Home cooks who shred carrots, potatoes, cheese, nuts and chocolate for a family meal want to do it quickly, without scraped knuckles and without a motor. They need a hand-cranked drum grater that stands on the worktop and drops the shreds into a dish. One hand turns the crank while the other feeds.

It must stand fast anywhere on a smooth, dry worktop, also far from an edge, and leave no mark. Everything that touches food must come off without tools and go into washing-up water at 60 °C; the rest may be wiped. Between meals it lives in a kitchen cupboard.

The maker is a housewares firm that moulds plastics, presses sheet metal and assembles. Its regular suppliers offer die castings, turned wood, glass, machined parts, springs and wire goods, rubber, plating, fasteners, printing and small motors.

| Target or limit | Value |
|---|---|
| Yearly volume | 200,000 |
| Cupboard space, crank hanging | 225 long × 140 wide × 285 mm high |
| Mass | at most 0.6 kg |
| Free height for the dish under the outlet | at least 90 mm |
| Food pieces accepted | 45 mm across |
| Depth from feed opening to cutting edges | at least 50 mm |
| Shred thickness | 1 to 2.5 mm |
| Food left uncut above the edges | at most 3 mm |
| Hand force on the crank, with 60 N pressing the food and 60 N of cutting force | at most 30 N |
| Standing fast | 30 N on the crank, anywhere in its circle |
| Hand force to fix or free it on the worktop | at most 40 N |
| Food contact | EU 1935/2004 and 10/2011 |
| Factory cost | at most €4.50 |

**Design reasoning**

Positions: x runs along the drum's axis toward the outlet, from the middle of the foot.

**What the brief fixes**

1. **Height.** The dish needs 90 mm, the feed opening 50 mm of depth, and the whole may be 285 mm high. I put the drum's axis at 150 mm. The barrel's bead has a radius of 44.5 mm, which leaves 105 mm below it. The chute ends 94 mm above the axis and the pusher's rim adds 12, so the top is at 256 mm.

2. **Loads.** The pusher presses with 60 N and the teeth meet 60 N at a radius of about 37 mm, which is 2.2 N m before friction. The crank's circle reaches 236 mm above the worktop, so 30 N there tips the grater with 7.1 N m. Shortly before the top the push also lifts, which makes about 7.5 N m.

**Cutting, and getting the shreds out**

3. **A plastic drum with steel only at the teeth.** A drum formed wholly from stainless sheet would need a seam and a separate driving hub. At €4.50 I mould drum, bearings and hub as one PP piece and set two stainless blades, 0.5 mm thick, over windows in it. Each blade is staked on four studs. Food can lodge in the laps, so they need a brush.

4. **Teeth.** Each blade has two rows of seven hoods at 8.3 mm pitch, staggered by half, and they sweep the full width of the chute. The hoods are ground to 1.75 mm above the sheet, which leaves a lip that passes strips up to 1.7 mm thick. Hard food rides on the drum's round skin, though, and above that the second row stands only 35.1 + 0.5 + 1.75 − 36.3 = 1.05 mm. The hoods pass the barrel with about 0.65 mm to spare.

5. **Outlet.** Strips pass inward through the windows and leave by the drum's open mouth. A parallel bore would give them no slope, so it opens by 3° a side to 67 mm. The last wet shreds must still be wiped out. The mouth ends 3.5 mm behind the foot's front edge, so the dish's rim has to reach over the low foot.

**Feeding without fingers**

6. **Chute and pusher.** The chute is a rounded square, 54 mm clear at its tightest, between key rib and back wall. The pusher's rim lands on the chute with the foot's ribs about 1 mm above the teeth. The foot slopes with the drum, so the rib lets it in one way only.

**Turning the drum**

7. **Two plain bearings.** A rear journal alone is simpler, but the food sits 44 mm ahead of it. The combined 85 N of pressing and cutting would load its 11.5 mm length with a couple of 85 × 44 / 11.5 = 325 N. So the drum's 82 mm flange also runs in the barrel's mouth. PP runs dry in ABS, two unlike plastics, with 0.25 mm a side. Ball bearings would spend money and trap food.

8. **The price in hand force.** At a friction of 0.3, the flange takes 45 N × 0.3 × 41 mm and the journal 40 N × 0.3 × 9.5 mm, together about 0.7 N m. The hand then needs (2.2 + 0.7) / 0.086 = 34 N, a few newtons more or less round each turn, as its own push loads the bearings too. An arm of 97 mm would bring that to 30 N, but the grip would pass 44 mm above the worktop instead of 55, with the fingers still to fit under it. I keep 86 mm and size the drive for 34 N, or 2.9 N m; the program's list of loads keeps the brief's 30 N, or 2.6 N m. Before release the arm must grow past 97 mm, far enough to cover those few newtons too, and the drum's axis must rise by as much as the arm grows, for which the cupboard leaves 29 mm. The push then tips the grater harder, so arm, height and suction have to be worked out together. The model still has the 86 mm arm and the drum's axis at 150 mm.

9. **Crank.** It is an ABS channel with 3.4 mm walls and two ribs leading into the hub. Two unequal lobes on the drum's hub carry the torque and allow one position. A springy button locks the crank on until a thumb presses it. The open channel is light and easy to mould but twists: I estimate 7 mm at the grip's end under 34 N, to be tested.

10. **Grip.** A PP sleeve turns on the crank's hollow spindle, so nothing rubs the palm. A snapped acetal pin keeps it on.

**Standing fast anywhere**

11. **Suction.** Weight alone, on a foot 140 mm wide, would need 7.5 / 0.07 = 107 N, or 11 kg. A clamp needs a worktop edge. A rubber pad, 125 mm across, lies flat when free; lifting its middle makes the vacuum. A drop of 20 kPa over the 110 mm circle holds 190 N.

12. **Lift and lock.** A 5 mm steel wire shaft with a 4.2 mm offset lifts a steel link riveted to a disc in the pad. It stops 10° past dead centre, so spring and vacuum keep it locked. With 200 N at full leverage the finger would need 200 × 4.2 / 28 = 30 N before friction. The pull peaks later, when the offset is nearly upright, which leaves room for friction. On the same sum a 6 mm offset takes 43 N. The link pulls about 12 mm from the shaft's front bearing on a span of 45 mm, so the wire bends with 200 × 12 × 33 / 45 = 1,760 N mm. That is about 143 MPa, well under the 355 MPa at which S355 yields.

13. **Pedestal and head.** They are separate ABS mouldings, so the head can be washed while the plated linkage stays dry. The head's plug latches in the neck and is freed by a finger from behind. The neck leans forward, and the mould's core draws along it at 10°.

**Making 200,000 a year**

- Head: moulded, parted at the barrel's axis; slides form the bore, back and hook. Chute and bore need draft.
- Pedestal: moulded with one deep core and one side core; nothing inside may undercut the lean.
- Drum: moulded with a conical core, a core pin in the hub, two jaws and a slide for the button's tongue. Windows and studs follow the jaws.
- Crank and lever: moulded ABS, each with one small slide.
- Pusher and grip: moulded PP, straight pull. Grip pin: moulded acetal, lying down.
- Blades: progressive die, then one flat grinding pass, so all teeth share one flat.
- Disc and link: stamped steel, zinc plated.
- Shaft: bent wire, flattened at one end, pointed at the other, plated.
- Pad: natural rubber pressed and cured round the disc.
- Spring: coiled 304 wire with closed ends.
- Bought: one steel rivet, 4 × 10 mm.

**Putting it together**

1. Lay the blades on the drum's studs and heat-stake them.
2. Rivet the link to the disc's lug, grease it and drop the spring over it.
3. Lower the pedestal over the link and work the pad's lip over the brim.
4. Press the lever on the shaft. Hold the pedestal down on a flat bench and push the greased shaft through the link until the lever clicks.
5. Plug in the head.
6. Fit grip and pin to the crank.
7. Slide in the drum and click the crank on its hub.
8. Drop in the pusher; check for rubbing and try the suction on glass.

**Check against the brief**

| Target | Verdict |
|---|---|
| Volume | Met: moulds, dies and snap fits suit 200,000 |
| Cupboard space | Met: 200 × 125 × 256 mm |
| Mass | To be tested; estimate 0.47 kg |
| Dish height | Met: 105 mm above the worktop, 98 mm over the foot's front lip |
| Food pieces | Met: 54 mm clear |
| Depth to edges | Met: 56 mm |
| Shred thickness | Not shown: about 1.05 mm in the second row on hard food, too close to 1 mm. Before release the teeth must rise, and the barrel's bore and pusher's foot with them; then measure strips |
| Food left uncut | Met: about 2 mm between the foot's ribs |
| Crank force | Missed: about 34 N, and a few newtons more in part of each turn, from friction at the large flange |
| Standing fast | To be tested. I estimate 150 to 200 N of pull, or 9 N m at a 60 mm lever, against 7.5 (8.5 at 34 N). Play and flex cut the 4.1 mm lift to about 3.8 |
| No mark left | To be tested with the chosen rubber on pale worktops |
| Fixing force | To be tested; estimate 30 N greased, 40 N once dry |
| Washing | Tool-free removal met; 60 °C water to be tested |
| Food contact | To be tested on the chosen grades |
| Cost | Not costed. One-piece drum, small blades, plain bearings, snap fits and a single bought fastener serve it |

design.py (build123d, millimetres) builds the pieces and their assembly, and ends with product, the parts list, where each made piece names the folder of its shop programs. Its other words: bodies: what moves as one, the first standing still; joins: how the copies of a body hold; joints: a tree, each at 0 in the pose drawn; holds_by: the pair that keeps a setting, or hand, or load; stops: copies that meet at the end of a range; loops: pins that close a linkage; springs: their two ends; order: each copy with the way it comes from, and how far; show: about six seconds of the product at work; set: formed after fitting; comes_out: pulls right out; along: threaded on before the wire is fixed; flexes: a piece that bends as the hinge; yearly: how many are made in a year; spec: the ratings, loads, sizes and flows of such a product.

FILE: design.py
"""Hand-cranked drum grater on a suction base. The drum's axis runs along x, with the mouth toward +x."""
from functools import cache
from math import asin, cos, hypot, pi, radians, sin, sqrt, tan

from build123d import *


WALL, DRAFT = 2.5, 0.6
TAPER = tan(radians(DRAFT))
PLAY = 0.25  # a side, in running fits
GATE_SINK = 0.7  # keeps a gate's stub, up to 0.5 high, off the next piece

# Head; its heights count from the drum's axis
AXIS_Z = 150
MOUTH_X, BEAD_X, BACK_X = 59, 52.5, -26
BEAD_R, BARREL_R, BARREL_BACK_R = 44.5, 41.5, 41
BORE_R, FLOOR_X, COLLAR_X = 38.3, -19.5, -31  # bore and rear bearing
CONE = 1.5  # of the head's bore, the drum's skin and the pusher's foot
SLOPE = tan(radians(CONE))
CHUTE_X, CHUTE_FOOT, CHUTE_TOP = 19, 15, 94
CHUTE_W, CHUTE_BULGE, CHUTE_CORNER, CHUTE_WALL = 61.5, 4, 10, 1.8
CHUTE_RIB_H, CHUTE_RIB_W = 2.5, 1.2  # lets the pusher in one way only

# The head plugs into the pedestal and lifts off for washing; heights from the counter
TENON_Z, TENON_BACK_X, TENON_FRONT_X, TENON_W = 83, -16, 13, 21.4
TENON_WALL, TENON_PLAY = 2.2, 0.1
HOOK_W, HOOK_T, HOOK_BARB, HOOK_Z, HOOK_ROOM = 12, 1.5, 1.1, 93, 2.8  # its latch

# Pusher
RIM_H, RIM_WALL, PUSHER_WALL = 12, 2.5, 2
FOOT_R, FOOT_RIBS, FOOT_RIB_H, FOOT_RIB_PITCH = 38.6, 5, 0.8, 11

# Drum
FLANGE_R, DRUM_BORE_R = 41, 33.5
FLANGE_T, DRUM_R, BORE_CONE = 3, 36.3, 3
FLANGE_X, DRUM_BACK_X = MOUTH_X - FLANGE_T, FLOOR_X + 1
WINDOW_W, WINDOW_BACK_X, WINDOW_FRONT_X = 24, -11, 54.5
DRUM_POSE = -80
BLADES = 2
LAND_R, LAND_W = 36, 1.6  # guides the drum in and keeps its teeth off the bore
DRUM_FLOOR, JOURNAL_R, HUB_R, HUB_BORE_R, HUB_END_X = 3.5, 9.5, 8, 5.2, -58.5
LOBE_WS, LOBE_R, HUB_TURN = (4, 5.5), 9.3, 90  # drive lobes, unequal so that the crank goes on one way only
CATCH_X, TONGUE_L, TONGUE_W, BUTTON_L, BUTTON_R = -35.5, 20, 6, 7, 9.1  # locks the crank on
TONGUE_GAP, TONGUE_END_R = 1.2, 2.5  # tongue, slit and the crank's window end round, as hub and socket carry the torque

# Blade: a flat toothed facet between two flanks
SHEET, BEND_R = 0.5, 1
FACET_R, FACET_TURN, FLANK_W, STUD_EDGE = 35.1, 22, 12.5, 3.5
FACET_W = 2 * FACET_R * tan(radians(FACET_TURN / 2))
BLADE_BACK_X, BLADE_FRONT_X = -16, 55.7
TOOTH_L, TOOTH_W, TOOTH_H, TOOTH_GROUND_H = 6.8, 4.2, 2.2, 1.75
TEETH, TOOTH_PITCH, TEETH_X, ROW_YS = 7, 8.3, 20, (-2.5, 2.9)  # in each row
STUD_XS, STUD_D, STUD_TIP_D, STUD_H = (-2, 42), 2.8, 2.4, 4.2  # as moulded
STUD_HOLE_D, STUD_HEAD_D, STUD_HEAD_H = 3.8, 5.4, 0.75  # as staked

# Crank and grip
CRANK_R, CRANK_POSE = 86, -10
CRANK_IN_X, CRANK_OUT_X, CRANK_SLOPE = -49.5, -63.5, 1.2
CRANK_HUB_R, CRANK_END_R, SEAT_H = 11.5, 9, 2
CRANK_WALL, CRANK_WEB = 3.4, 4.4  # thick, as the grip twists the open channel
BRACE_T, BRACE_Z, BRACE_TURN, BRACE_BLEND = 2, -8, 28, 12  # two ribs lead the walls' load into the hub
SOCKET_PLAY, SOCKET_TURN, THUMB_R = 0.2, DRUM_POSE + HUB_TURN - CRANK_POSE, 8
GRIP_L, GRIP_R, GRIP_TIP_R = 72, 9, 8
SPINDLE_R, SPINDLE_L, SPINDLE_NECK, SPINDLE_ROOT, LEDGE_T = 6.3, 66.5, 11, 1.5, 2
PIN_R, PIN_HEAD_R, PIN_SLIT = 2.5, 4.5, 2
PIN_BARB_R, PIN_BARB_L, PIN_BARB_W = 3.1, 3, 3
GRIP_X = CRANK_OUT_X - SEAT_H - PLAY
LEDGE_X = -SPINDLE_L - LEDGE_T  # from the grip's open end

# Suction pad, about 60 Shore A; it lies flat, so its lift pulls 150 to 200 N
PAD_R, PAD_T, LIP_H, LIP_T = 62.5, 3, 7, 2.3
WEB_T = 2.5  # between ridge and middle, where it stretches
RIDGE_R, RIDGE_H, PAD_HUB_R, PAD_HUB_H = 55, 5.5, 21.5, 6.5
NIB_R, NIB_X = 1.8, -60  # keys the pad to the brim
PULL = 200

# Pedestal: its back and front lines as (x, z), and its widest line as (x, y, z)
BACK_LINE = [(-60.5, -5), (-46, 42), (-33, 79), (-20.5, 120)]
FRONT_LINE = [(58, -5), (58, 3), (56, 11), (49.5, 18.5), (39, 24), (27.5, 28), (19.5, 35.5),
              (17.5, 47), (19, 61), (21.5, 78), (24.5, 98), (28, 120)]
SIDE_LINE = [(-1, 58, -5), (0, 58, 3), (-1.5, 55.5, 14), (-10, 47, 28), (-17.5, 38.5, 43), (-17, 32, 62), (-9, 26, 88), (2, 20.5, 120)]
SECTIONS, NECK_TOP = 26, 122
BRIM_R, BRIM_T = 59.5, 1.5  # the pad's lip hooks over it
LEAN = 10  # of the core and of all inside the neck
LEAN_DRAFT = LEAN + 2  # upright faces need it to draw along the lean
RIB_Z, RIB_BACK_X, RIB_FRONT_X, RIB_GAP, RIB_T, BEARING_T = 42, -37, 4.8, 21.7, 1.8, 2.8
GUIDE_H, GUIDE_T = 2.2, 1.5  # ribs that lead the link in and guide it
DECK_Z = TENON_Z - 0.5  # the floor of the head's socket

# Suction lever and eccentric shaft; bearings, link slot and guides are greased at assembly
SHAFT_Z, LEVER_X, LEVER_L = 57, -39, 33
LEVER_R, LEVER_T, LEVER_W = 11, 2.4, 9  # hub and arm
WING_H, WING_R, WING_T = 7, 4.5, 4.2
SWING = 100  # ten degrees past dead centre
SLEEVE_R, SLEEVE_L, SLEEVE_WALL, SEATED_L = 7.3, 21, 1.4, 9.5
KEY_W, KEY_L = 5.6, 2.5  # stops the lever both ways
FINGER_X, FINGER_L, FINGER_W, FINGER_BARB, SLIT = 4.5, 12.5, 4.2, 1.3, 1.6  # keeps lever and shaft in
WIRE_D, WIRE_BEND_R, SHAFT_END_X, POINT = 5, 6, 13.5, 1
THROW, THROW_L, RAMP = 4.2, 8, 45
FLAT_T, FLAT_W, FLAT_L, FLAT_TURN = 0.4 * WIRE_D, 1.96 * WIRE_D, 10, 45
SLEEVE_HOLE_D, SHAFT_HOLE_D, NOSE_X = 15, 5.2, 11

# Link, lifting disc and spring
STRIP_T, DISC_T = 1.5, 2.5
LINK_X, LINK_W, LINK_FOOT_Z, LINK_EYE, LINK_CORNER = -4, 20.5, 6.8, 5, 3
SLOT_H, SLOT_L = WIRE_D + 0.4, 2 * THROW + WIRE_D + 0.8
SLOT_Z = SHAFT_Z - (SLOT_H - WIRE_D) / 2  # its upper edge hangs on the shaft
LINK_TOP = SLOT_Z + SLOT_H / 2 + LINK_EYE
RIVET_D, RIVET_HOLE_D, RIVET_Z = 4, 4.1, 13
DISC_R, DISC_Z, KEYING_D, KEYING_X, KEYING_PITCH = 19, 1.5, 4, -12, 10
LUG_W, LUG_TOP, LUG_BEND_R, LUG_K, LUG_GAP = 14, 19.5, 2, 0.38, 2.5
LUG_X = STRIP_T / 2  # from the disc's middle, where the link stands
LUG_ROOT_X, LUG_STRAIGHT = LUG_X - LUG_BEND_R, LUG_TOP - DISC_Z - DISC_T - LUG_BEND_R
LUG_FLAT_L = pi / 2 * (LUG_BEND_R + LUG_K * DISC_T) + LUG_STRAIGHT
SPRING_D, SPRING_WIRE, SPRING_FREE, SPRING_COILS = 25, 1.5, 50, 4
SPRING_Z = DISC_Z + DISC_T
SPRING_L = RIB_Z - SPRING_Z

STANDING = (Align.CENTER, Align.CENTER, Align.MIN)
UPWARD = (Align.CENTER, Align.MIN)


def turned(*points, axis=Axis.X, rounds=()):
    """A body of revolution from (x, radius) points, or (radius, z) about Z; rounds: (index of a point, radius)."""
    with BuildPart() as body:
        with BuildSketch(Plane.XZ) as profile:
            Polygon(*points, align=None)
            for index, radius in rounds:
                fillet(profile.vertices().sort_by_distance((*points[index], 0))[0], radius)
        revolve(axis=axis)
    return body.part


def cone(x0, r0, x1, r1=None):
    """A cone or cylinder along X."""
    return turned((x0, 0), (x0, r0), (x1, r1 or r0), (x1, 0))


def chute_loft(*levels, flare):
    """The chute's rounded square with bulging sides, through levels of (z, inset). Its draft widens it upward (flare 1) or downward (-1)."""
    half = CHUTE_W / 2
    side_r = ((half - CHUTE_BULGE) ** 2 + CHUTE_BULGE**2) / (2 * CHUTE_BULGE)
    with BuildPart() as body:
        for z, inset in levels:
            inset += flare * (CHUTE_TOP - z) * TAPER
            with BuildSketch(Plane((CHUTE_X, 0, z))) as outline:
                Rectangle(2 * CHUTE_W, 2 * CHUTE_W)
                for place in PolarLocations(side_r - half, 4).local_locations:
                    with Locations(place):
                        Circle(side_r - inset, mode=Mode.INTERSECT)
                fillet(outline.vertices(), CHUTE_CORNER - inset)
        loft(ruled=True)
    return body.part


def neck_prism(z, back_x, front_x, width, flare, leans=(LEAN, LEAN), top=NECK_TOP):
    """A round-nosed prism from z up, whose back and nose lean forward. Its draft widens it upward (flare 1) or narrows it (-1)."""
    with BuildPart() as body:
        for rise in (0, top - z):
            grow = flare * rise * TAPER
            back, front = (x + rise * tan(radians(lean)) for x, lean in zip((back_x - grow, front_x + grow), leans))
            y = width / 2 + grow
            with BuildSketch(Plane.XY.offset(z + rise)):
                with BuildLine():
                    Polyline((front - y, y), (back, y), (back, -y), (front - y, -y))
                    ThreePointArc((front - y, -y), (front, 0), (front - y, y))
                make_face()
        loft(ruled=True)
    return body.part


def head_bore():
    """The room for the drum: rear bearing with its lead-in, bore, and the seat of the flange."""
    bearing_r, seat_x = JOURNAL_R + PLAY, FLANGE_X - PLAY
    return turned(
        (COLLAR_X, 0), (COLLAR_X, bearing_r), (FLOOR_X - 1.5, bearing_r + 0.1), (FLOOR_X, bearing_r + 1.6),
        (FLOOR_X, BORE_R - (seat_x - FLOOR_X) * SLOPE), (seat_x, BORE_R), (seat_x, FLANGE_R + PLAY),
        (MOUTH_X, FLANGE_R + PLAY + 0.05), (MOUTH_X, 0), rounds=[(4, 0.6)])


def tenon():
    """A tube under the barrel. A hook in its back clicks into the pedestal, and is pressed in to lift the head off"""
    rise, room_x = NECK_TOP - TENON_Z, TENON_BACK_X + HOOK_T + HOOK_ROOM
    barb_x = TENON_BACK_X - HOOK_BARB
    with BuildPart() as plug:
        add(neck_prism(TENON_Z, TENON_BACK_X, TENON_FRONT_X, TENON_W, 1, (0, 0)))
        add(neck_prism(TENON_Z, TENON_FRONT_X - TENON_WALL, TENON_FRONT_X, TENON_WALL, 1, (0, LEAN)))
        add(neck_prism(TENON_Z, room_x + TENON_WALL, TENON_FRONT_X - TENON_WALL, TENON_W - 2 * TENON_WALL, -1, (0, 0)), mode=Mode.SUBTRACT)
        with BuildSketch(Plane((room_x, 0, TENON_Z))):
            Rectangle(3 * HOOK_ROOM, HOOK_W + 2 * HOOK_ROOM, align=(Align.MAX, Align.CENTER))
            with Locations((-HOOK_ROOM, 0)):
                Rectangle(2 * HOOK_ROOM, HOOK_W, align=(Align.MAX, Align.CENTER), mode=Mode.SUBTRACT)
        extrude(amount=rise, taper=DRAFT, mode=Mode.SUBTRACT)
        with BuildSketch(Plane.XZ):
            Polygon((TENON_BACK_X + 0.5, TENON_Z), (TENON_BACK_X + 0.5, HOOK_Z), (barb_x, HOOK_Z), (barb_x, TENON_Z + 4), (TENON_BACK_X, TENON_Z + 1), align=None)
        extrude(amount=HOOK_W / 2 - 0.5, both=True)
    return Pos(Z=-AXIS_Z) * plug.part


def chute_rib(inset, grow):
    """A bar down the chute's front wall: the chute's rib or, grown, the pusher's groove. It thickens downward."""
    with BuildPart() as bar:
        with BuildSketch(Plane((CHUTE_X + CHUTE_W / 2 - CHUTE_WALL - CHUTE_RIB_H - inset, 0, CHUTE_TOP))):
            RectangleRounded(4 * CHUTE_RIB_H, CHUTE_RIB_W + 2 * grow, 0.5 + grow, align=(Align.MIN, Align.CENTER))
        extrude(amount=CHUTE_FOOT - CHUTE_TOP, taper=-DRAFT)
    return bar.part


def make_head():
    collar_r, wall_x = JOURNAL_R + PLAY + WALL, FLOOR_X - WALL
    with BuildPart() as head:
        add(turned(
            (COLLAR_X, 0), (COLLAR_X, collar_r), (wall_x, collar_r + 0.3), (wall_x, BARREL_BACK_R - WALL - 0.3), (BACK_X, BARREL_BACK_R - WALL),
            (BACK_X, BARREL_BACK_R), (BEAD_X, BARREL_R), (BEAD_X + 0.6, BEAD_R), (MOUTH_X, BEAD_R), (MOUTH_X, 0),
            rounds=[(2, 1.5), (3, 1), (5, 1.5), (7, 2), (8, 2)]))
        add(chute_loft((CHUTE_FOOT, 0), (CHUTE_TOP, 0), flare=-1))
        add(tenon())
        add(chute_loft((CHUTE_FOOT, CHUTE_WALL), (CHUTE_TOP, CHUTE_WALL), flare=1) - chute_rib(0, 0), mode=Mode.SUBTRACT)
        add(head_bore(), mode=Mode.SUBTRACT)
    return head.part


def under_foot(radius):
    """The round that the pusher's foot follows; it slopes like the drum."""
    return Pos(CHUTE_X) * Rot(Y=-CONE) * cone(-CHUTE_W, radius, CHUTE_W)


def pusher_hollow(wall):
    """The room in the pusher, behind a wall of that thickness."""
    inset, top = CHUTE_WALL + 0.4 + wall, CHUTE_TOP + RIM_H
    with BuildPart() as hollow:
        add(chute_loft((CHUTE_FOOT, inset), (CHUTE_TOP + wall, inset), (top - 2, RIM_WALL), (top, RIM_WALL), flare=1))
        add(under_foot(FOOT_R + wall), mode=Mode.SUBTRACT)
        add(Pos(Z=wall) * chute_rib(0.4 + wall, 0.6 + wall), mode=Mode.SUBTRACT)
    return hollow.part


def make_pusher():
    outside = CHUTE_WALL + 0.4
    with BuildPart() as pusher:
        add(chute_loft((CHUTE_TOP, 0), (CHUTE_TOP + RIM_H, 0), flare=-1))
        fillet(pusher.edges().group_by(Axis.Z)[-1], 1.5)
        add(chute_loft((CHUTE_FOOT, outside), (CHUTE_TOP, outside), flare=1) - chute_rib(0.4, 0.6))
        # Concave foot, with ribs that keep the food from rolling
        with BuildSketch(Plane((CHUTE_X, 0, 0), (0, 1, 0), (1, 0, SLOPE))):
            Circle(FOOT_R)
            ribs = [(k - (FOOT_RIBS - 1) / 2) * FOOT_RIB_PITCH for k in range(FOOT_RIBS)]
            with Locations(*[(y, sqrt((FOOT_R - FOOT_RIB_H) ** 2 - y**2)) for y in ribs]):
                Trapezoid(2.5, 4, 80, align=(Align.CENTER, Align.MAX), rotation=180, mode=Mode.SUBTRACT)
            Circle(FOOT_R - FOOT_RIB_H)
        extrude(amount=CHUTE_W, both=True, mode=Mode.SUBTRACT)
        add(pusher_hollow(PUSHER_WALL), mode=Mode.SUBTRACT)
    return pusher.part


def facet(k, x=0, y=0):
    """A place on the blade's underside. Facet 0 is the middle one, and k counts toward +y."""
    return Rot(X=-k * FACET_TURN) * Pos(x, y, FACET_R)


def blade_line(play=0):
    """The corners of the blade's underside as (y, z)."""
    half = [facet(0, y=FACET_W / 2).position, facet(1, y=FLANK_W + play - FACET_W / 2).position]
    return [(-p.Y, p.Z) for p in reversed(half)] + [(p.Y, p.Z) for p in half]


def tooth_places():
    """x and y of each tooth: two rows, staggered by half the pitch."""
    return [(TEETH_X + (i - (TEETH - 1) / 2 + shift) * TOOTH_PITCH, y) for shift, y in zip((-0.25, 0.25), ROW_YS) for i in range(TEETH)]


def stud_places():
    return [facet(side, x, side * (FLANK_W - STUD_EDGE - FACET_W / 2)) for side in (-1, 1) for x in STUD_XS]


def hood(height):
    """A tooth's hood, open toward -y and cut off level at that height."""
    with BuildPart() as body:
        with BuildSketch(Plane.YZ):
            Polygon((-TOOTH_W / 2, 0), (TOOTH_W / 2, 0), (-TOOTH_W / 2, TOOTH_H), align=None)
        extrude(amount=TOOTH_L / 2, both=True)
        with BuildSketch(Plane.XZ):
            Trapezoid(TOOTH_L, height, 45, align=UPWARD)
        extrude(amount=TOOTH_W, both=True, mode=Mode.INTERSECT)
    return body.part


def make_blade():
    with BuildPart() as blade:
        with BuildSketch(Plane.YZ.offset(BLADE_BACK_X)):
            with BuildLine():
                FilletPolyline(*blade_line(), radius=BEND_R)
                offset(amount=SHEET, side=Side.LEFT)
            make_face()
        extrude(amount=BLADE_FRONT_X - BLADE_BACK_X)
        # All crests are ground level in one pass, which bevels each lip at 28 degrees
        with Locations(*[(x, y, FACET_R + SHEET) for x, y in tooth_places()]):
            add(hood(TOOTH_GROUND_H))
        with Locations(*[(x, y, FACET_R) for x, y in tooth_places()]):
            add(hood(TOOTH_H), mode=Mode.SUBTRACT)
        with Locations(*stud_places()):
            Cylinder(STUD_HOLE_D / 2, 4 * SHEET, mode=Mode.SUBTRACT)
    return blade.part


def blade_seats():
    """Where the blades lie on the drum: they slope with its skin."""
    front = Pos(FLANGE_X, 0, FACET_R)
    return [Rot(X=k * 360 / BLADES) * front * Rot(Y=-CONE) * front.inverse() for k in range(BLADES)]


def drum_bore():
    """A cone that opens toward the mouth: tumbling shreds move about 10 mm outward at each turn."""
    floor_x = DRUM_BACK_X + DRUM_FLOOR
    floor_r = DRUM_BORE_R - (MOUTH_X - floor_x) * tan(radians(BORE_CONE))
    return turned((floor_x, 0), (floor_x, floor_r), (MOUTH_X, DRUM_BORE_R), (MOUTH_X, 0), rounds=[(1, 2)])


def lobed(*levels):
    """The drum's hub or the crank's socket, through levels of (x, inset). Its draft narrows it toward the back."""
    with BuildPart() as body:
        for x, inset in levels:
            inset += (COLLAR_X - x) * TAPER
            with BuildSketch(Plane.YZ.offset(x)):
                Circle(HUB_R - inset)
                for width, turn in zip(LOBE_WS, (0, 180)):
                    RectangleRounded(LOBE_R - inset, width - 2 * inset, 0.6, rotation=turn, align=(Align.MIN, Align.CENTER))
        loft(ruled=True)
    return body.part


def hub_bore():
    return cone(HUB_END_X, HUB_BORE_R, DRUM_BACK_X, HUB_BORE_R - 0.4)


def hub():
    """Its tip tapers to find bearing and socket. A tongue carries a square-backed button, which locks the crank until it is pressed"""
    ramp_x = CATCH_X - BUTTON_L
    with BuildPart() as body:
        add(turned((ramp_x, 0), (ramp_x, HUB_R - 0.3), (ramp_x + 3, BUTTON_R), (CATCH_X, BUTTON_R), (CATCH_X, 0)))
        Box(-2 * HUB_END_X, TONGUE_W, BUTTON_R + 1, align=STANDING, mode=Mode.INTERSECT)
        add(lobed((COLLAR_X, 0), (HUB_END_X + 2.5, 0), (HUB_END_X, 1)))
        with BuildSketch(Plane((CATCH_X, 0, 0))) as slit:
            with Locations((-TONGUE_L, 0)):
                Rectangle(TONGUE_L + TONGUE_GAP, TONGUE_W + 2 * TONGUE_GAP, align=(Align.MIN, Align.CENTER))
            fillet(slit.vertices().group_by(Axis.X)[-1], TONGUE_END_R + TONGUE_GAP)
            fillet(slit.vertices().group_by(Axis.X)[0], TONGUE_GAP - 0.1)
            RectangleRounded(2 * TONGUE_L, TONGUE_W, TONGUE_END_R, align=(Align.MAX, Align.CENTER), mode=Mode.SUBTRACT)
        extrude(amount=BUTTON_R, mode=Mode.SUBTRACT)
    return body.part

def make_drum(staked=True):
    line = blade_line(0.2)
    edge_y = line[-1][0] + (BORE_R - line[-1][1]) * tan(radians(FACET_TURN))  # the pocket's walls stand square to the blade
    studs = [seat * place for seat in blade_seats() for place in stud_places()]
    land_x = DRUM_BACK_X + LAND_W
    # The blade's studs hold it down and drive it, and the pocket's wall backs them up
    with BuildPart() as window:
        with BuildSketch(Plane.YZ.offset(BLADE_FRONT_X + 0.2)):
            Polygon(*line, (edge_y, BORE_R), (-edge_y, BORE_R), align=None)
        extrude(amount=BLADE_BACK_X - BLADE_FRONT_X - 0.4)
        with BuildSketch(Plane(((WINDOW_BACK_X + WINDOW_FRONT_X) / 2, 0, DRUM_R))):
            RectangleRounded(WINDOW_FRONT_X - WINDOW_BACK_X, WINDOW_W, 1.5)
        extrude(amount=-9, taper=CONE + 1)
    with BuildPart() as drum:
        add(turned(
            (COLLAR_X, 0), (COLLAR_X, JOURNAL_R), (DRUM_BACK_X, JOURNAL_R + 0.12), (DRUM_BACK_X, LAND_R), (land_x, LAND_R),
            (land_x + 1, DRUM_R - (FLANGE_X - land_x - 1) * SLOPE), (FLANGE_X - 0.1, DRUM_R), (FLANGE_X + 0.1, FLANGE_R), (MOUTH_X, FLANGE_R), (MOUTH_X, 0),
            rounds=[(2, 0.6), (3, 0.8), (7, 0.5)]))
        add(hub(), rotation=(HUB_TURN, 0, 0))
        add(hub_bore(), mode=Mode.SUBTRACT)
        add(drum_bore(), mode=Mode.SUBTRACT)
        with Locations(*blade_seats()):
            add(window.part, mode=Mode.SUBTRACT)
        if staked:
            with Locations(*studs):
                Cylinder(STUD_HOLE_D / 2 - 0.02, SHEET, align=STANDING)
                with Locations((0, 0, SHEET)):
                    Cone(STUD_HEAD_D / 2, STUD_HEAD_D / 2 - 0.3, STUD_HEAD_H, align=STANDING)
        else:
            # As moulded they stand the way the blade comes in, and pass its slanting holes with 0.25 a side
            middles = [(stud * Pos(Z=SHEET / 2)).position for stud in studs]
            with Locations(*[Plane(p, z_dir=(0, 0, p.Z)).location * Pos(Z=-1.2) for p in middles]):
                Cone(STUD_D / 2, STUD_TIP_D / 2, STUD_H + 1, align=STANDING)
    return drum.part


def crank_outline(inset):
    slant = asin((CRANK_HUB_R - CRANK_END_R) / CRANK_R)
    hub_r, end_r = CRANK_HUB_R - inset, CRANK_END_R - inset
    hub_y, hub_z, end_y, end_z = hub_r * cos(slant), -hub_r * sin(slant), end_r * cos(slant), -CRANK_R - end_r * sin(slant)
    with BuildSketch() as outline:
        with BuildLine():
            ThreePointArc((hub_y, hub_z), (0, hub_r), (-hub_y, hub_z))
            Line((-hub_y, hub_z), (-end_y, end_z))
            ThreePointArc((-end_y, end_z), (0, -CRANK_R - end_r), (end_y, end_z))
            Line((end_y, end_z), (hub_y, hub_z))
        make_face()
    return outline.sketch


def crank_edge():
    """The plane of the arm's open edge: the arm gets shallower toward the grip."""
    return Plane((CRANK_IN_X, 0, CRANK_HUB_R), (0, 1, 0), Vector(1, 0, 0).rotate(Axis.Y, CRANK_SLOPE))


def crank_socket():
    """The room for the drum's hub, flared at its mouth."""
    return lobed((COLLAR_X, -1), (COLLAR_X - 2, -SOCKET_PLAY), (CRANK_OUT_X + CRANK_WEB, -SOCKET_PLAY))


def make_crank():
    depth, seat_x = CRANK_IN_X - CRANK_OUT_X, CRANK_OUT_X - SEAT_H
    tip_x, window_l = seat_x - SPINDLE_L, BUTTON_L + 2
    on_button = Rot(X=SOCKET_TURN) * Pos(CATCH_X + SOCKET_PLAY - window_l / 2, 0, HUB_R)
    with BuildPart() as crank:
        with BuildSketch(Plane.YZ.offset(CRANK_IN_X)):
            add(crank_outline(0))
        extrude(amount=-depth, taper=1)
        fillet(crank.edges().group_by(Axis.X)[0], 1)
        with BuildSketch(Plane.YZ.offset(CRANK_IN_X)) as channel:
            add(crank_outline(CRANK_WALL))
            Circle(CRANK_HUB_R, mode=Mode.SUBTRACT)
            with Locations((0, BRACE_Z)):
                for turn in (-BRACE_TURN, BRACE_TURN):
                    Rectangle(BRACE_T, 2 * CRANK_HUB_R, rotation=turn, align=(Align.CENTER, Align.MAX), mode=Mode.SUBTRACT)
            _, brace_feet, *corners = channel.vertices().filter_by_position(Axis.Y, -CRANK_R - CRANK_END_R / 2, 0).group_by(Axis.Y)
            fillet(brace_feet, BRACE_BLEND)
            fillet([v for level in corners for v in level], BRACE_T / 2)
        extrude(amount=CRANK_WEB - depth, taper=1, mode=Mode.SUBTRACT)
        split(bisect_by=crank_edge(), keep=Keep.BOTTOM)
        # Socket for the drum's hub
        add(cone(CRANK_IN_X - 1, CRANK_HUB_R - 0.1, COLLAR_X - PLAY, CRANK_HUB_R - 0.4))
        add(crank_socket(), rotation=(SOCKET_TURN, 0, 0), mode=Mode.SUBTRACT)
        # A window for the drum's button, in a hollow for the thumb
        with BuildSketch(Plane(on_button.position)):
            RectangleRounded(window_l, TONGUE_W + TONGUE_GAP, TONGUE_END_R + SOCKET_PLAY)
        extrude(amount=HUB_R / 2, both=True, mode=Mode.SUBTRACT)
        with Locations(on_button * Pos(Z=THUMB_R + 0.7)):
            Cylinder(THUMB_R, 2 * CRANK_HUB_R, rotation=(90, 0, 0), mode=Mode.SUBTRACT)
        # Hollow spindle for the grip
        with Locations((0, 0, -CRANK_R)):
            add(turned(
                (CRANK_OUT_X + 1, 0), (CRANK_OUT_X + 1, CRANK_END_R - 0.6), (seat_x, CRANK_END_R - 0.7), (seat_x, SPINDLE_R),
                (tip_x, SPINDLE_R - SPINDLE_L * TAPER), (tip_x, 0), rounds=[(3, SPINDLE_ROOT)]))
            add(cone(CRANK_IN_X, SPINDLE_R - 1.8, tip_x + SPINDLE_NECK, SPINDLE_R - 2.6), mode=Mode.SUBTRACT)
            add(cone(tip_x, PIN_R + 0.22, tip_x + SPINDLE_NECK, PIN_R + 0.1), mode=Mode.SUBTRACT)
    return crank.part


def make_grip():
    dome_x, bore_r, recess_r = GRIP_TIP_R - GRIP_L, SPINDLE_R + PLAY, PIN_HEAD_R + PLAY
    with BuildPart() as grip:
        add(cone(0, GRIP_R, dome_x, GRIP_TIP_R))
        with Locations((dome_x, 0, 0)):
            Sphere(GRIP_TIP_R, arc_size1=0, align=None, rotation=(0, -90, 0))
        # Bore, chamfered to clear the spindle's root, and a ledge for the pin's head
        add(cone(0, bore_r, -SPINDLE_L, bore_r - SPINDLE_L * TAPER), mode=Mode.SUBTRACT)
        add(cone(0, SPINDLE_R + SPINDLE_ROOT, -SPINDLE_ROOT, SPINDLE_R), mode=Mode.SUBTRACT)
        add(cone(-SPINDLE_L, PIN_BARB_R + 0.1, LEDGE_X), mode=Mode.SUBTRACT)
        add(cone(LEDGE_X, recess_r, -GRIP_L, recess_r + 0.1), mode=Mode.SUBTRACT)
    return grip.part


def make_grip_pin():
    head_x, barb_x = LEDGE_X - PLAY, SPINDLE_NECK - SPINDLE_L + 2 * PLAY
    tip_x = barb_x + PIN_BARB_L
    with BuildPart() as pin:
        add(turned(
            (tip_x, 0), (tip_x, PIN_R - 0.5), (barb_x + 0.6, PIN_BARB_R), (barb_x, PIN_BARB_R), (barb_x, PIN_R), (head_x, PIN_R),
            (head_x - 0.1, PIN_HEAD_R), (0.6 - GRIP_L, PIN_HEAD_R), (0.4 - GRIP_L, 0), rounds=[(7, 2)]))
        with Locations((tip_x, 0, 0)):
            Box(2 * (tip_x - head_x - 1), PIN_SLIT, 2 * PIN_HEAD_R, mode=Mode.SUBTRACT)
            with Locations((0, 0, PIN_HEAD_R), (0, 0, -PIN_HEAD_R)):
                Box(2 * PIN_BARB_L + 1, 2 * PIN_HEAD_R, 2 * PIN_HEAD_R - PIN_BARB_W, mode=Mode.SUBTRACT)
        # A flat on the head's rim takes the gate, clear of the turning grip
        split(bisect_by=Plane.ZX.offset(PIN_HEAD_R - GATE_SINK), keep=Keep.BOTTOM)
    return pin.part


@cache
def pedestal_body(inset):
    """The pedestal's flowing body, inset from its skin: a loft through egg-shaped sections."""
    back_line, front_line = (Edge.make_spline([Vector(x, 0, z) for x, z in line]) for line in (BACK_LINE, FRONT_LINE))
    side_line = Edge.make_spline([Vector(point) for point in SIDE_LINE])
    turns = [k * pi / 8 for k in range(8, 24)]
    sections = []
    for u in (k / (SECTIONS - 1) for k in range(SECTIONS)):
        back = back_line @ u + (back_line % u).rotate(Axis.Y, 90) * inset
        front = front_line @ u + (front_line % u).rotate(Axis.Y, -90) * inset
        side, rise = side_line @ u, side_line % u
        middle, half, width = (back + front) / 2, (front - back) / 2, side.Y - inset * hypot(1, rise.Y / rise.Z)
        egg = (side.X - middle.X) / half.X
        points = [middle + half * (cos(t) + egg * sin(t) ** 2) + Vector(0, width * sin(t), 0) for t in turns]
        sections.append(Wire([Edge.make_spline(points, periodic=True, parameters=list(range(len(turns) + 1)))]))
    return Solid.make_loft(sections)


def saddle(inset):
    """The barrel, where the pedestal meets it."""
    return Pos(Z=AXIS_Z) * cone(BACK_X, BARREL_BACK_R + inset, BEAD_X, BARREL_R + inset)


def head_socket(wall=0):
    grow = TENON_PLAY + wall
    return neck_prism(DECK_Z - wall, TENON_BACK_X - grow, TENON_FRONT_X + grow - (0.5 + wall) * tan(radians(LEAN)), TENON_W + 2 * grow, 1, (0, LEAN))


def bearing(d, back_x, front_x):
    """A bearing's moulded hole, drawn square to the lean. Its floor is level, and carries the shaft; its roof rises toward the back as a lead-in."""
    with BuildPart() as hole:
        for x in (front_x, back_x, LEVER_X - 1):
            low, high = (max(start - x, 0) * tan(radians(LEAN)) for start in (back_x, front_x + 0.3))
            with BuildSketch(Plane.YZ.offset(x)):
                with Locations((0, SHAFT_Z + (low + high) / 2)):
                    SlotCenterToCenter(high - low, d, rotation=90)
        loft(ruled=True)
    return hole.part


def bearings():
    return bearing(SLEEVE_HOLE_D, LEVER_X, LEVER_X + 3 * WALL), bearing(SHAFT_HOLE_D, RIB_FRONT_X + 1, NOSE_X)


def link_guides():
    """Two pairs of ribs. The front ones stand upright, and the rear ones lean and so lead the link in"""
    back_x, front_x, roof_z = LINK_X - STRIP_T / 2 - 0.1, LINK_X + STRIP_T / 2 + 0.2, LINK_TOP + THROW + 0.5
    mouth_x, nose_x, rise = back_x - (roof_z - RIB_Z) * tan(radians(LEAN + DRAFT)), RIB_FRONT_X - 4, DECK_Z - RIB_Z
    with BuildPart() as guides:
        with BuildSketch(Plane.XZ):
            Polygon(
                (mouth_x - GUIDE_T, RIB_Z), (mouth_x, RIB_Z), (back_x, roof_z), (front_x, roof_z), (front_x, RIB_Z), (nose_x, RIB_Z),
                (nose_x + rise * tan(radians(LEAN)), DECK_Z), (mouth_x - GUIDE_T + rise * tan(radians(LEAN - 1)), DECK_Z), align=None)
        extrude(amount=RIB_GAP / 2 + 0.2, both=True)
        add(neck_prism(RIB_Z, RIB_BACK_X, RIB_GAP, RIB_GAP - 2 * GUIDE_H, -1), mode=Mode.SUBTRACT)
    return guides.part


def make_pedestal():
    seat = Plane((LEVER_X, 0, SHAFT_Z), (0, 1, 0), (1, 0, 0))
    latch_x = TENON_BACK_X - TENON_WALL
    with BuildPart() as inner:
        # A U-shaped rib seats the spring, carries the shaft's front end, and forms the head's socket above a deck
        add(neck_prism(RIB_Z, BACK_LINE[0][0], RIB_FRONT_X + BEARING_T, RIB_GAP + 2 * RIB_T, 1))
        add(neck_prism(RIB_Z, RIB_BACK_X, RIB_FRONT_X, RIB_GAP, -1, top=DECK_Z - WALL), mode=Mode.SUBTRACT)
        add(link_guides())
        # The wall behind the lever's seat, round below the hub and carried on under the locked arm
        add(neck_prism(RIB_Z, BACK_LINE[0][0], LINK_X - RIB_GAP / 2, RIB_GAP - 0.2, -1, top=SHAFT_Z) - Pos(Z=SHAFT_Z) * cone(-PAD_R, LEVER_R + 3, 0), mode=Mode.SUBTRACT)
        with Locations(Pos(LEVER_X + WALL, LEVER_R, SHAFT_Z - LEVER_R) * Rot(Y=LEAN_DRAFT)):
            Box(LEVER_R, LEVER_R + WALL, LEVER_L, align=(Align.MAX, Align.MIN, Align.MIN))
        add(saddle(WALL))
    with BuildPart() as pedestal:
        add(pedestal_body(0))
        split(bisect_by=Plane.XY.offset(PAD_T))
        with BuildSketch(Plane.XY.offset(PAD_T)):
            Circle(BRIM_R)
            with Locations((NIB_X, 0)):
                Circle(NIB_R + 0.2, mode=Mode.SUBTRACT)
            # A flat under the pad's lip takes the gate
            with Locations((0, BRIM_R - GATE_SINK)):
                Rectangle(BRIM_R, GATE_SINK + 1, align=UPWARD, mode=Mode.SUBTRACT)
        extrude(amount=BRIM_T, dir=Vector(0, 0, 1).rotate(Axis.Y, LEAN))
        with BuildSketch(seat):
            Circle(LEVER_R + 2)
        extrude(amount=3 * WALL, taper=-LEAN_DRAFT)
        add(saddle(0), mode=Mode.SUBTRACT)
        add(pedestal_body(WALL) - inner.part, mode=Mode.SUBTRACT)
        # The head's socket, and behind it a finger recess with the window for the hook
        add(head_socket(), mode=Mode.SUBTRACT)
        with BuildSketch(Plane((latch_x, 0, DECK_Z), (0, -1, 0), (-1, 0, 0))):
            RectangleRounded(TENON_W, NECK_TOP - DECK_Z, 2, align=UPWARD)
        extrude(amount=TENON_W, taper=-1, mode=Mode.SUBTRACT)
        with BuildSketch(Plane((TENON_BACK_X, 0, TENON_Z), (0, -1, 0), (-1, 0, 0))):
            RectangleRounded(HOOK_W + 1, HOOK_Z + 0.1 - TENON_Z, 0.5, align=UPWARD)
        extrude(amount=TENON_WALL, taper=-LEAN_DRAFT, mode=Mode.SUBTRACT)
        # The lever's flat seat, and the notch whose ends stop its key
        with BuildSketch(seat):
            Circle(LEVER_R + 0.4)
            Rectangle(LEVER_W + 1.2, LEVER_L, align=UPWARD, rotation=-SWING)
        extrude(amount=-WING_H, taper=-LEAN_DRAFT, mode=Mode.SUBTRACT)
        with BuildPart(mode=Mode.SUBTRACT):
            with BuildSketch(seat.offset(KEY_L + PLAY)):
                Circle(LEVER_R + PLAY)
            extrude(amount=-KEY_L - PLAY, taper=-LEAN_DRAFT)
            with BuildSketch(seat):
                for turn in (0, SWING):
                    Rectangle(KEY_W, 2 * LEVER_R, align=UPWARD, rotation=-turn)
                Polygon((0, 0), *[Vector(0, 2 * LEVER_R).rotate(Axis.Z, -turn) for turn in (SWING, SWING / 2, 0)], align=None)
            extrude(amount=2 * KEY_L, mode=Mode.INTERSECT)
        add(bearings(), mode=Mode.SUBTRACT)
    return pedestal.part


def sleeve_bore():
    return Rot(X=180) * cone(0, SLEEVE_R - SLEEVE_WALL - SLEEVE_L * TAPER, SLEEVE_L, SLEEVE_R - SLEEVE_WALL)


def make_lever():
    """The plate's inner face is x = 0 and the snap finger is on top; wing and key stand FLAT_TURN short of opposite."""
    with BuildPart() as wing:
        with BuildSketch(Plane.XZ) as side:
            Polygon((0, SLEEVE_R), (0, LEVER_L - 0.3), (-WING_H - 1.5, LEVER_L - 0.6), (1 - WING_H, LEVER_L - 2 * WING_R), align=None)
            fillet(side.vertices().sort_by(Axis.X)[:2], WING_R)
        extrude(amount=LEVER_W, both=True)
        with BuildSketch(Plane.YZ):
            SlotOverall(2 * LEVER_L - 0.4, WING_T, rotation=90)
        extrude(amount=-2 * WING_H, taper=3, mode=Mode.INTERSECT)
        with BuildSketch(Plane.YZ) as plate:
            Circle(LEVER_R)
            with Locations((0, LEVER_L / 2)):
                SlotOverall(LEVER_L, LEVER_W, rotation=90)
            fillet(plate.vertices().filter_by_position(Axis.Y, LEVER_R / 2, LEVER_R), 5)
        extrude(amount=-LEVER_T, taper=3)
        with BuildSketch(Plane.YZ):
            Rectangle(KEY_W, 2 * LEVER_R, align=UPWARD)
            Circle(LEVER_R, mode=Mode.INTERSECT)
        extrude(amount=KEY_L, taper=1)
    with BuildPart() as lever:
        add(wing.part, rotation=(180 - FLAT_TURN, 0, 0))
        # Cored sleeve; its finger catches behind the pedestal's wall, and is pressed from below, past the pad's lip, to free shaft and pad
        add(cone(0, SLEEVE_R + 0.05, SLEEVE_L, SLEEVE_R - 0.2))
        with BuildPart():
            barb_r = SLEEVE_R + FINGER_BARB
            add(turned((FINGER_X, 0), (FINGER_X, barb_r), (FINGER_X + 0.5, barb_r), (FINGER_X + 4, SLEEVE_R - 0.3), (FINGER_X + 4, 0)))
            Box(2 * SLEEVE_L, FINGER_W, 2 * SLEEVE_R, align=STANDING, mode=Mode.INTERSECT)
        with BuildSketch(Plane((FINGER_X + FINGER_L, 0, SLEEVE_R / 2))):
            Rectangle(FINGER_L + SLIT, FINGER_W + 2 * SLIT, align=(Align.MAX, Align.CENTER))
            Rectangle(FINGER_L, FINGER_W, align=(Align.MAX, Align.CENTER), mode=Mode.SUBTRACT)
        extrude(amount=SLEEVE_R, mode=Mode.SUBTRACT)
        add(sleeve_bore(), mode=Mode.SUBTRACT)
        # A web across the sleeve, with a tapered slot for the shaft's flat
        with BuildSketch(Plane.YZ):
            Rectangle(2 * SLEEVE_R, 3 * FLAT_T)
            Circle(SLEEVE_R - SLEEVE_WALL / 2, mode=Mode.INTERSECT)
        extrude(amount=SEATED_L, taper=DRAFT)
        with BuildSketch(Plane.YZ):
            Rectangle(FLAT_W - 0.1, FLAT_T - 0.1)
        extrude(amount=SEATED_L, taper=-DRAFT, mode=Mode.SUBTRACT)
    return lever.part


def shaft_line():
    """The corners of the shaft's centre line as (x, z)."""
    top, foot = THROW_L / 2, THROW_L / 2 + THROW / tan(radians(RAMP))
    return [(LEVER_X - PLAY, 0), (LINK_X - foot, 0), (LINK_X - top, THROW), (LINK_X + top, THROW), (LINK_X + foot, 0), (SHAFT_END_X, 0)]


def make_shaft():
    (start_x, _), *corners = shaft_line()
    round_x = start_x + FLAT_L + 1.2 * WIRE_D
    with BuildPart() as shaft:
        with BuildLine(Plane.XZ):
            FilletPolyline((round_x, 0), *corners, radius=WIRE_BEND_R)
        with BuildSketch(Plane.YZ.offset(round_x)) as wire:
            Circle(WIRE_D / 2)
        sweep()
        chamfer(shaft.faces().sort_by(Axis.X)[-1].edges(), POINT)
        with BuildSketch(Plane.YZ.offset(start_x + FLAT_L)) as flat:
            Rectangle(FLAT_W, FLAT_T, rotation=-FLAT_TURN)
        extrude(amount=-FLAT_L)
        loft([flat.sketch, wire.sketch])
    return shaft.part


def make_link():
    with BuildPart() as link:
        with BuildSketch(Plane.YZ):
            with Locations((0, LINK_FOOT_Z)):
                RectangleRounded(LINK_W, LINK_TOP - LINK_FOOT_Z, LINK_CORNER, align=UPWARD)
            with Locations((0, SLOT_Z)):
                SlotOverall(SLOT_L, SLOT_H, mode=Mode.SUBTRACT)
            with Locations((0, RIVET_Z)):
                Circle(RIVET_HOLE_D / 2, mode=Mode.SUBTRACT)
        extrude(amount=STRIP_T / 2, both=True)
    return link.part


def keying_holes():
    """The rubber flows through these holes in the disc."""
    return [(KEYING_X, side * KEYING_PITCH / 2) for side in (-1, 1)]

def make_disc():
    forward = (Align.MIN, Align.CENTER)
    with BuildPart() as disc:
        with BuildSketch(Plane.XY.offset(DISC_Z)):
            Circle(DISC_R)
            with Locations(*keying_holes()):
                Circle(KEYING_D / 2, mode=Mode.SUBTRACT)
            with Locations((LUG_ROOT_X, 0)):
                Rectangle(2 * DISC_R, LUG_W + LUG_GAP, align=forward, mode=Mode.SUBTRACT)
            with Locations(*[(LUG_ROOT_X - LUG_GAP, side * (LUG_W + LUG_GAP) / 2) for side in (-1, 1)]):
                SlotOverall(2 * DISC_R, LUG_GAP, align=forward, mode=Mode.SUBTRACT)
        extrude(amount=DISC_T)
        with BuildSketch(Plane.XZ):
            with BuildLine():
                FilletPolyline((LUG_ROOT_X - 1, DISC_Z + DISC_T), (LUG_X, DISC_Z + DISC_T), (LUG_X, LUG_TOP), radius=LUG_BEND_R)
                offset(amount=DISC_T, side=Side.RIGHT)
            make_face()
        extrude(amount=LUG_W / 2, both=True)
        with Locations((0, 0, RIVET_Z)):
            add(cone(LUG_X, RIVET_HOLE_D / 2, LUG_X + DISC_T), mode=Mode.SUBTRACT)
    return disc.part


def pad_body():
    """A flat sheet, a lip that hooks over the pedestal's brim, an inner ridge, and a thick middle round the disc, in whose groove the spring stands on the steel."""
    hook_z, groove_r, island_r = PAD_T + BRIM_T + 0.1, SPRING_D / 2 + PLAY, SPRING_D / 2 - SPRING_WIRE - PLAY
    with BuildPart() as body:
        add(turned(
            (0, 0), (PAD_R, 0), (PAD_R - 0.2, LIP_H), (PAD_R - LIP_T, LIP_H),
            (BRIM_R - 0.8, hook_z + 0.8), (BRIM_R - 0.8, hook_z), (BRIM_R + 0.3, hook_z), (BRIM_R + 0.3, PAD_T),
            (RIDGE_R, PAD_T), (RIDGE_R - 1, RIDGE_H), (RIDGE_R - 2.5, RIDGE_H), (RIDGE_R - 3.5, WEB_T), (0, WEB_T),
            axis=Axis.Z, rounds=[(2, 1), (3, 1), (9, 0.5), (10, 0.5)]))
        with Locations((LINK_X, 0, 0)):
            add(turned(
                (0, WEB_T), (PAD_HUB_R + 2, WEB_T), (PAD_HUB_R - 0.5, PAD_HUB_H), (groove_r + 0.3, PAD_HUB_H), (groove_r, SPRING_Z),
                (island_r, SPRING_Z), (island_r - 0.3, PAD_HUB_H), (0, PAD_HUB_H), axis=Axis.Z, rounds=[(2, 2)]))
        with Locations((NIB_X, 0, PAD_T)):
            Cylinder(NIB_R, hook_z - PAD_T, align=STANDING)
    return body.part


def make_pad():
    with BuildPart() as pad:
        add(pad_body())
        add(Pos(LINK_X) * make_disc(), mode=Mode.SUBTRACT)
    return pad.part


def make_spring():
    with BuildPart() as spring:
        Cylinder(SPRING_D / 2, SPRING_L, align=STANDING)
        Cylinder(SPRING_D / 2 - SPRING_WIRE, SPRING_L, align=STANDING, mode=Mode.SUBTRACT)
    return spring.part


def make_rivet():
    """Solid rivet 4 x 10, as set through a grip of 4."""
    r, grip, head_r, head_h = RIVET_D / 2, STRIP_T + DISC_T, 3.5, 2.4
    dome_r = (head_r**2 + head_h**2) / (2 * head_h)
    with BuildPart() as rivet:
        with BuildSketch(Plane.XZ):
            with BuildLine():
                RadiusArc((0, head_h), (head_r, 0), dome_r)
                Polyline((head_r, 0), (r, 0), (r, -grip), (head_r, -grip))
                RadiusArc((head_r, -grip), (0, -grip - head_h), dome_r)
                Line((0, -grip - head_h), (0, head_h))
            make_face()
        revolve()
    return rivet.part


on_axis = Pos(Z=AXIS_Z)
on_drum = on_axis * Rot(X=DRUM_POSE)
on_crank = on_axis * Rot(X=CRANK_POSE)
on_grip = on_crank * Pos(GRIP_X, 0, -CRANK_R)

if __name__ == "__main__":
    blade = make_blade()
    assembly = Compound(children=[
        Location() * make_pedestal(),  # Pedestal-1
        on_axis * make_head(),  # Head-1
        on_axis * make_pusher(),  # Pusher-1
        on_drum * make_drum(),  # Drum-1
        *[on_drum * seat * blade for seat in blade_seats()],  # Blade
        on_crank * make_crank(),  # Crank-1
        on_grip * make_grip(),  # Grip-1
        on_grip * make_grip_pin(),  # Grip pin-1
        Location() * make_pad(),  # Suction pad-1
        Pos(LINK_X) * make_disc(),  # Lifting disc-1
        Pos(LINK_X) * make_link(),  # Pull link-1
        Pos(LINK_X + LUG_X + DISC_T, 0, RIVET_Z) * Rot(Y=90) * make_rivet(),  # Link rivet-1
        Pos(LINK_X, 0, SPRING_Z) * make_spring(),  # Return spring-1
        Pos(Z=SHAFT_Z) * Rot(X=90) * make_shaft(),  # Eccentric shaft-1
        Pos(LEVER_X - PLAY, 0, SHAFT_Z) * Rot(X=FLAT_TURN - 180) * make_lever(),  # Suction lever-1
    ])

GREEN = "#a8e010 plastic"
product = {
    "name": "Rotary drum grater with suction base",
    "yearly": 200000,
    "pieces": {
        "Pedestal": {"folder": "pedestal", "material": "ABS", "finish": "white plastic"},
        "Head": {"folder": "head", "material": "ABS", "finish": "white plastic"},
        "Pusher": {"folder": "pusher", "material": "PP", "finish": GREEN},
        "Drum": {"folder": "drum", "material": "PP", "finish": GREEN, "set": True},
        "Blade": {"folder": "blade", "material": "stainless steel 304", "finish": "stainless steel"},
        "Crank": {"folder": "crank", "material": "ABS", "finish": GREEN},
        "Grip": {"folder": "grip", "material": "PP", "finish": GREEN},
        "Grip pin": {"folder": "grip_pin", "material": "acetal (POM)", "finish": GREEN},
        "Suction pad": {"folder": "pad", "material": "rubber NR", "finish": "#9fb4b8 rubber"},
        "Lifting disc": {"folder": "disc", "material": "mild steel S235", "finish": "zinc steel"},
        "Pull link": {"folder": "link", "material": "steel DC01", "finish": "zinc steel"},
        "Link rivet": {"bought": "RIVET 4x4"},
        "Return spring": {"folder": "spring", "material": "stainless steel 304", "finish": "stainless steel"},
        "Eccentric shaft": {"folder": "shaft", "material": "structural steel S355", "finish": "zinc steel"},
        "Suction lever": {"folder": "lever", "material": "ABS", "finish": GREEN},
    },
    "bodies": {
        "frame": [],
        # For washing, a press on its button frees the drum from the crank, and it slides out of the mouth
        "rotor": ["Drum-1", "Blade-1", "Blade-2", "Crank-1", "Grip pin-1"],
        "grip": ["Grip-1"],
        "pusher": ["Pusher-1"],
        "lever": ["Suction lever-1", "Eccentric shaft-1"],
        # The brim holds the pad's ring on the counter, and the disc draws its middle up
        "lifter": ["Pull link-1", "Link rivet-1", "Lifting disc-1"],
    },
    "joins": [
        ["Head-1", "Pedestal-1", "snap"],
        ["Drum-1", "Blade-1", "stake"],
        ["Drum-1", "Blade-2", "stake"],
        ["Crank-1", "Drum-1", "snap"],
        ["Grip pin-1", "Crank-1", "snap"],
        ["Suction lever-1", "Eccentric shaft-1", "press"],  # only a light taper fit: the flat drives, and the front bearing shuts the shaft in
        ["Suction pad-1", "Lifting disc-1", "overmould"],
        ["Link rivet-1", "Pull link-1", "stake"],
        ["Link rivet-1", "Lifting disc-1", "stake"],  # as it is set, the rivet swells in both holes and clamps link and lug
        ["Pedestal-1", "Suction pad-1", "snap"],  # the lip is stretched over the brim, and the vacuum presses the ring tight
        ["Suction lever-1", "Pedestal-1", "snap"],  # it holds along the shaft only, and the lever turns in it
    ],
    "joints": [
        {"name": "crank", "type": "hinge", "on": "frame", "moves": "rotor", "at": [0, 0, AXIS_Z], "axis": [1, 0, 0], "holds_by": "hand"},
        {"name": "grip", "type": "hinge", "on": "rotor", "moves": "grip", "at": list(on_grip.position), "axis": [1, 0, 0]},
        {"name": "feed", "type": "slide", "on": "frame", "moves": "pusher", "at": [CHUTE_X, 0, AXIS_Z + CHUTE_TOP], "axis": [0, 0, 1],
         "range": [0, 64], "comes_out": True, "holds_by": "hand"},
        # The spring holds the lever on its first stop; past dead centre, spring and vacuum hold it on the second
        {"name": "lock", "type": "hinge", "on": "frame", "moves": "lever", "at": [LEVER_X, 0, SHAFT_Z], "axis": [-1, 0, 0], "range": [0, SWING]},
        {"name": "lift", "type": "slide", "on": "frame", "moves": "lifter", "at": [LINK_X, 0, WEB_T / 2], "axis": [0, 0, 1],
         "range": [0, THROW], "flexes": "Suction pad-1"},
    ],
    "stops": [
        {"joint": "feed", "at": 0, "between": ["Pusher-1", "Head-1"]},
        {"joint": "lock", "at": 0, "between": ["Suction lever-1", "Pedestal-1"]},
        {"joint": "lock", "at": SWING, "between": ["Suction lever-1", "Pedestal-1"]},
    ],
    "loops": [{"between": ["lifter", "lever"], "type": "slot", "at": [LINK_X, -THROW, SHAFT_Z], "axis": [1, 0, 0], "along": [0, 1, 0]}],
    "springs": [{"copy": "Return spring-1", "from": ["lifter", [LINK_X, 0, SPRING_Z]], "to": ["frame", [LINK_X, 0, RIB_Z]]}],
    "order": [
        {"put": ["Lifting disc-1"]},
        {"put": ["Suction pad-1"], "from": [0, 0, -1], "travel": 25},  # it is cured round the disc in the mould
        {"put": ["Pull link-1"], "from": [0, 0, 1], "travel": 20},
        {"put": ["Link rivet-1"], "from": [1, 0, 0], "travel": 12},
        {"put": ["Return spring-1"], "from": [0, 0, 1], "travel": 70},
        # Pressed down on a flat bench, pad and link stand at the height at which the shaft passes
        {"put": ["Pedestal-1"], "from": [0, 0, 1], "travel": 75},
        {"group": "lock", "steps": [
            {"put": ["Eccentric shaft-1"]},
            {"put": ["Suction lever-1"], "from": [-1, 0, 0], "travel": 25},
        ]},
        {"put": ["@lock"], "from": [-1, 0, 0], "travel": 80},
        {"put": ["Head-1"], "from": [0, 0, 1], "travel": 35},
        {"group": "drum", "steps": [
            {"put": ["Drum-1"]},
            {"put": ["Blade-1"], "from": list(Plane(on_drum).z_dir), "travel": 15},
            {"put": ["Blade-2"], "from": list(-Plane(on_drum).z_dir), "travel": 15},
        ]},
        {"put": ["@drum"], "from": [1, 0, 0], "travel": 125},
        {"group": "crank", "steps": [
            {"put": ["Crank-1"]},
            {"put": ["Grip-1"], "from": [-1, 0, 0], "travel": 70},
            {"put": ["Grip pin-1"], "from": [-1, 0, 0], "travel": 20},
        ]},
        {"put": ["@crank"], "from": [-1, 0, 0], "travel": 35},
        {"put": ["Pusher-1"], "from": [0, 0, 1], "travel": 70},
    ],
    "spec": {
        "size": [200, 2 * PAD_R, AXIS_Z + CHUTE_TOP + RIM_H],
        "work": [{"drive": "lock", "by": "finger", "out": "lift", "travel": THROW, "newtons": PULL}],
        "loads": [
            {"joint": "crank", "newton_metres": 2.6},  # shared by the teeth that are in the food
            {"on": "Grip-1", "newtons": 30, "way": [0, 1, 0]},
            {"on": "Pusher-1", "newtons": 60, "way": [0, 0, -1]},
            {"on": "Lifting disc-1", "newtons": PULL, "way": [0, 0, -1]},
        ],
    },
    "show": [
        {"move": {"lock": SWING, "feed": 50}, "seconds": 1.3},
        {"move": {"crank": 1080, "grip": -1080, "feed": 0}, "seconds": 4, "steady": True},
        {"move": {"lock": 0}, "seconds": 0.8},
    ],
}
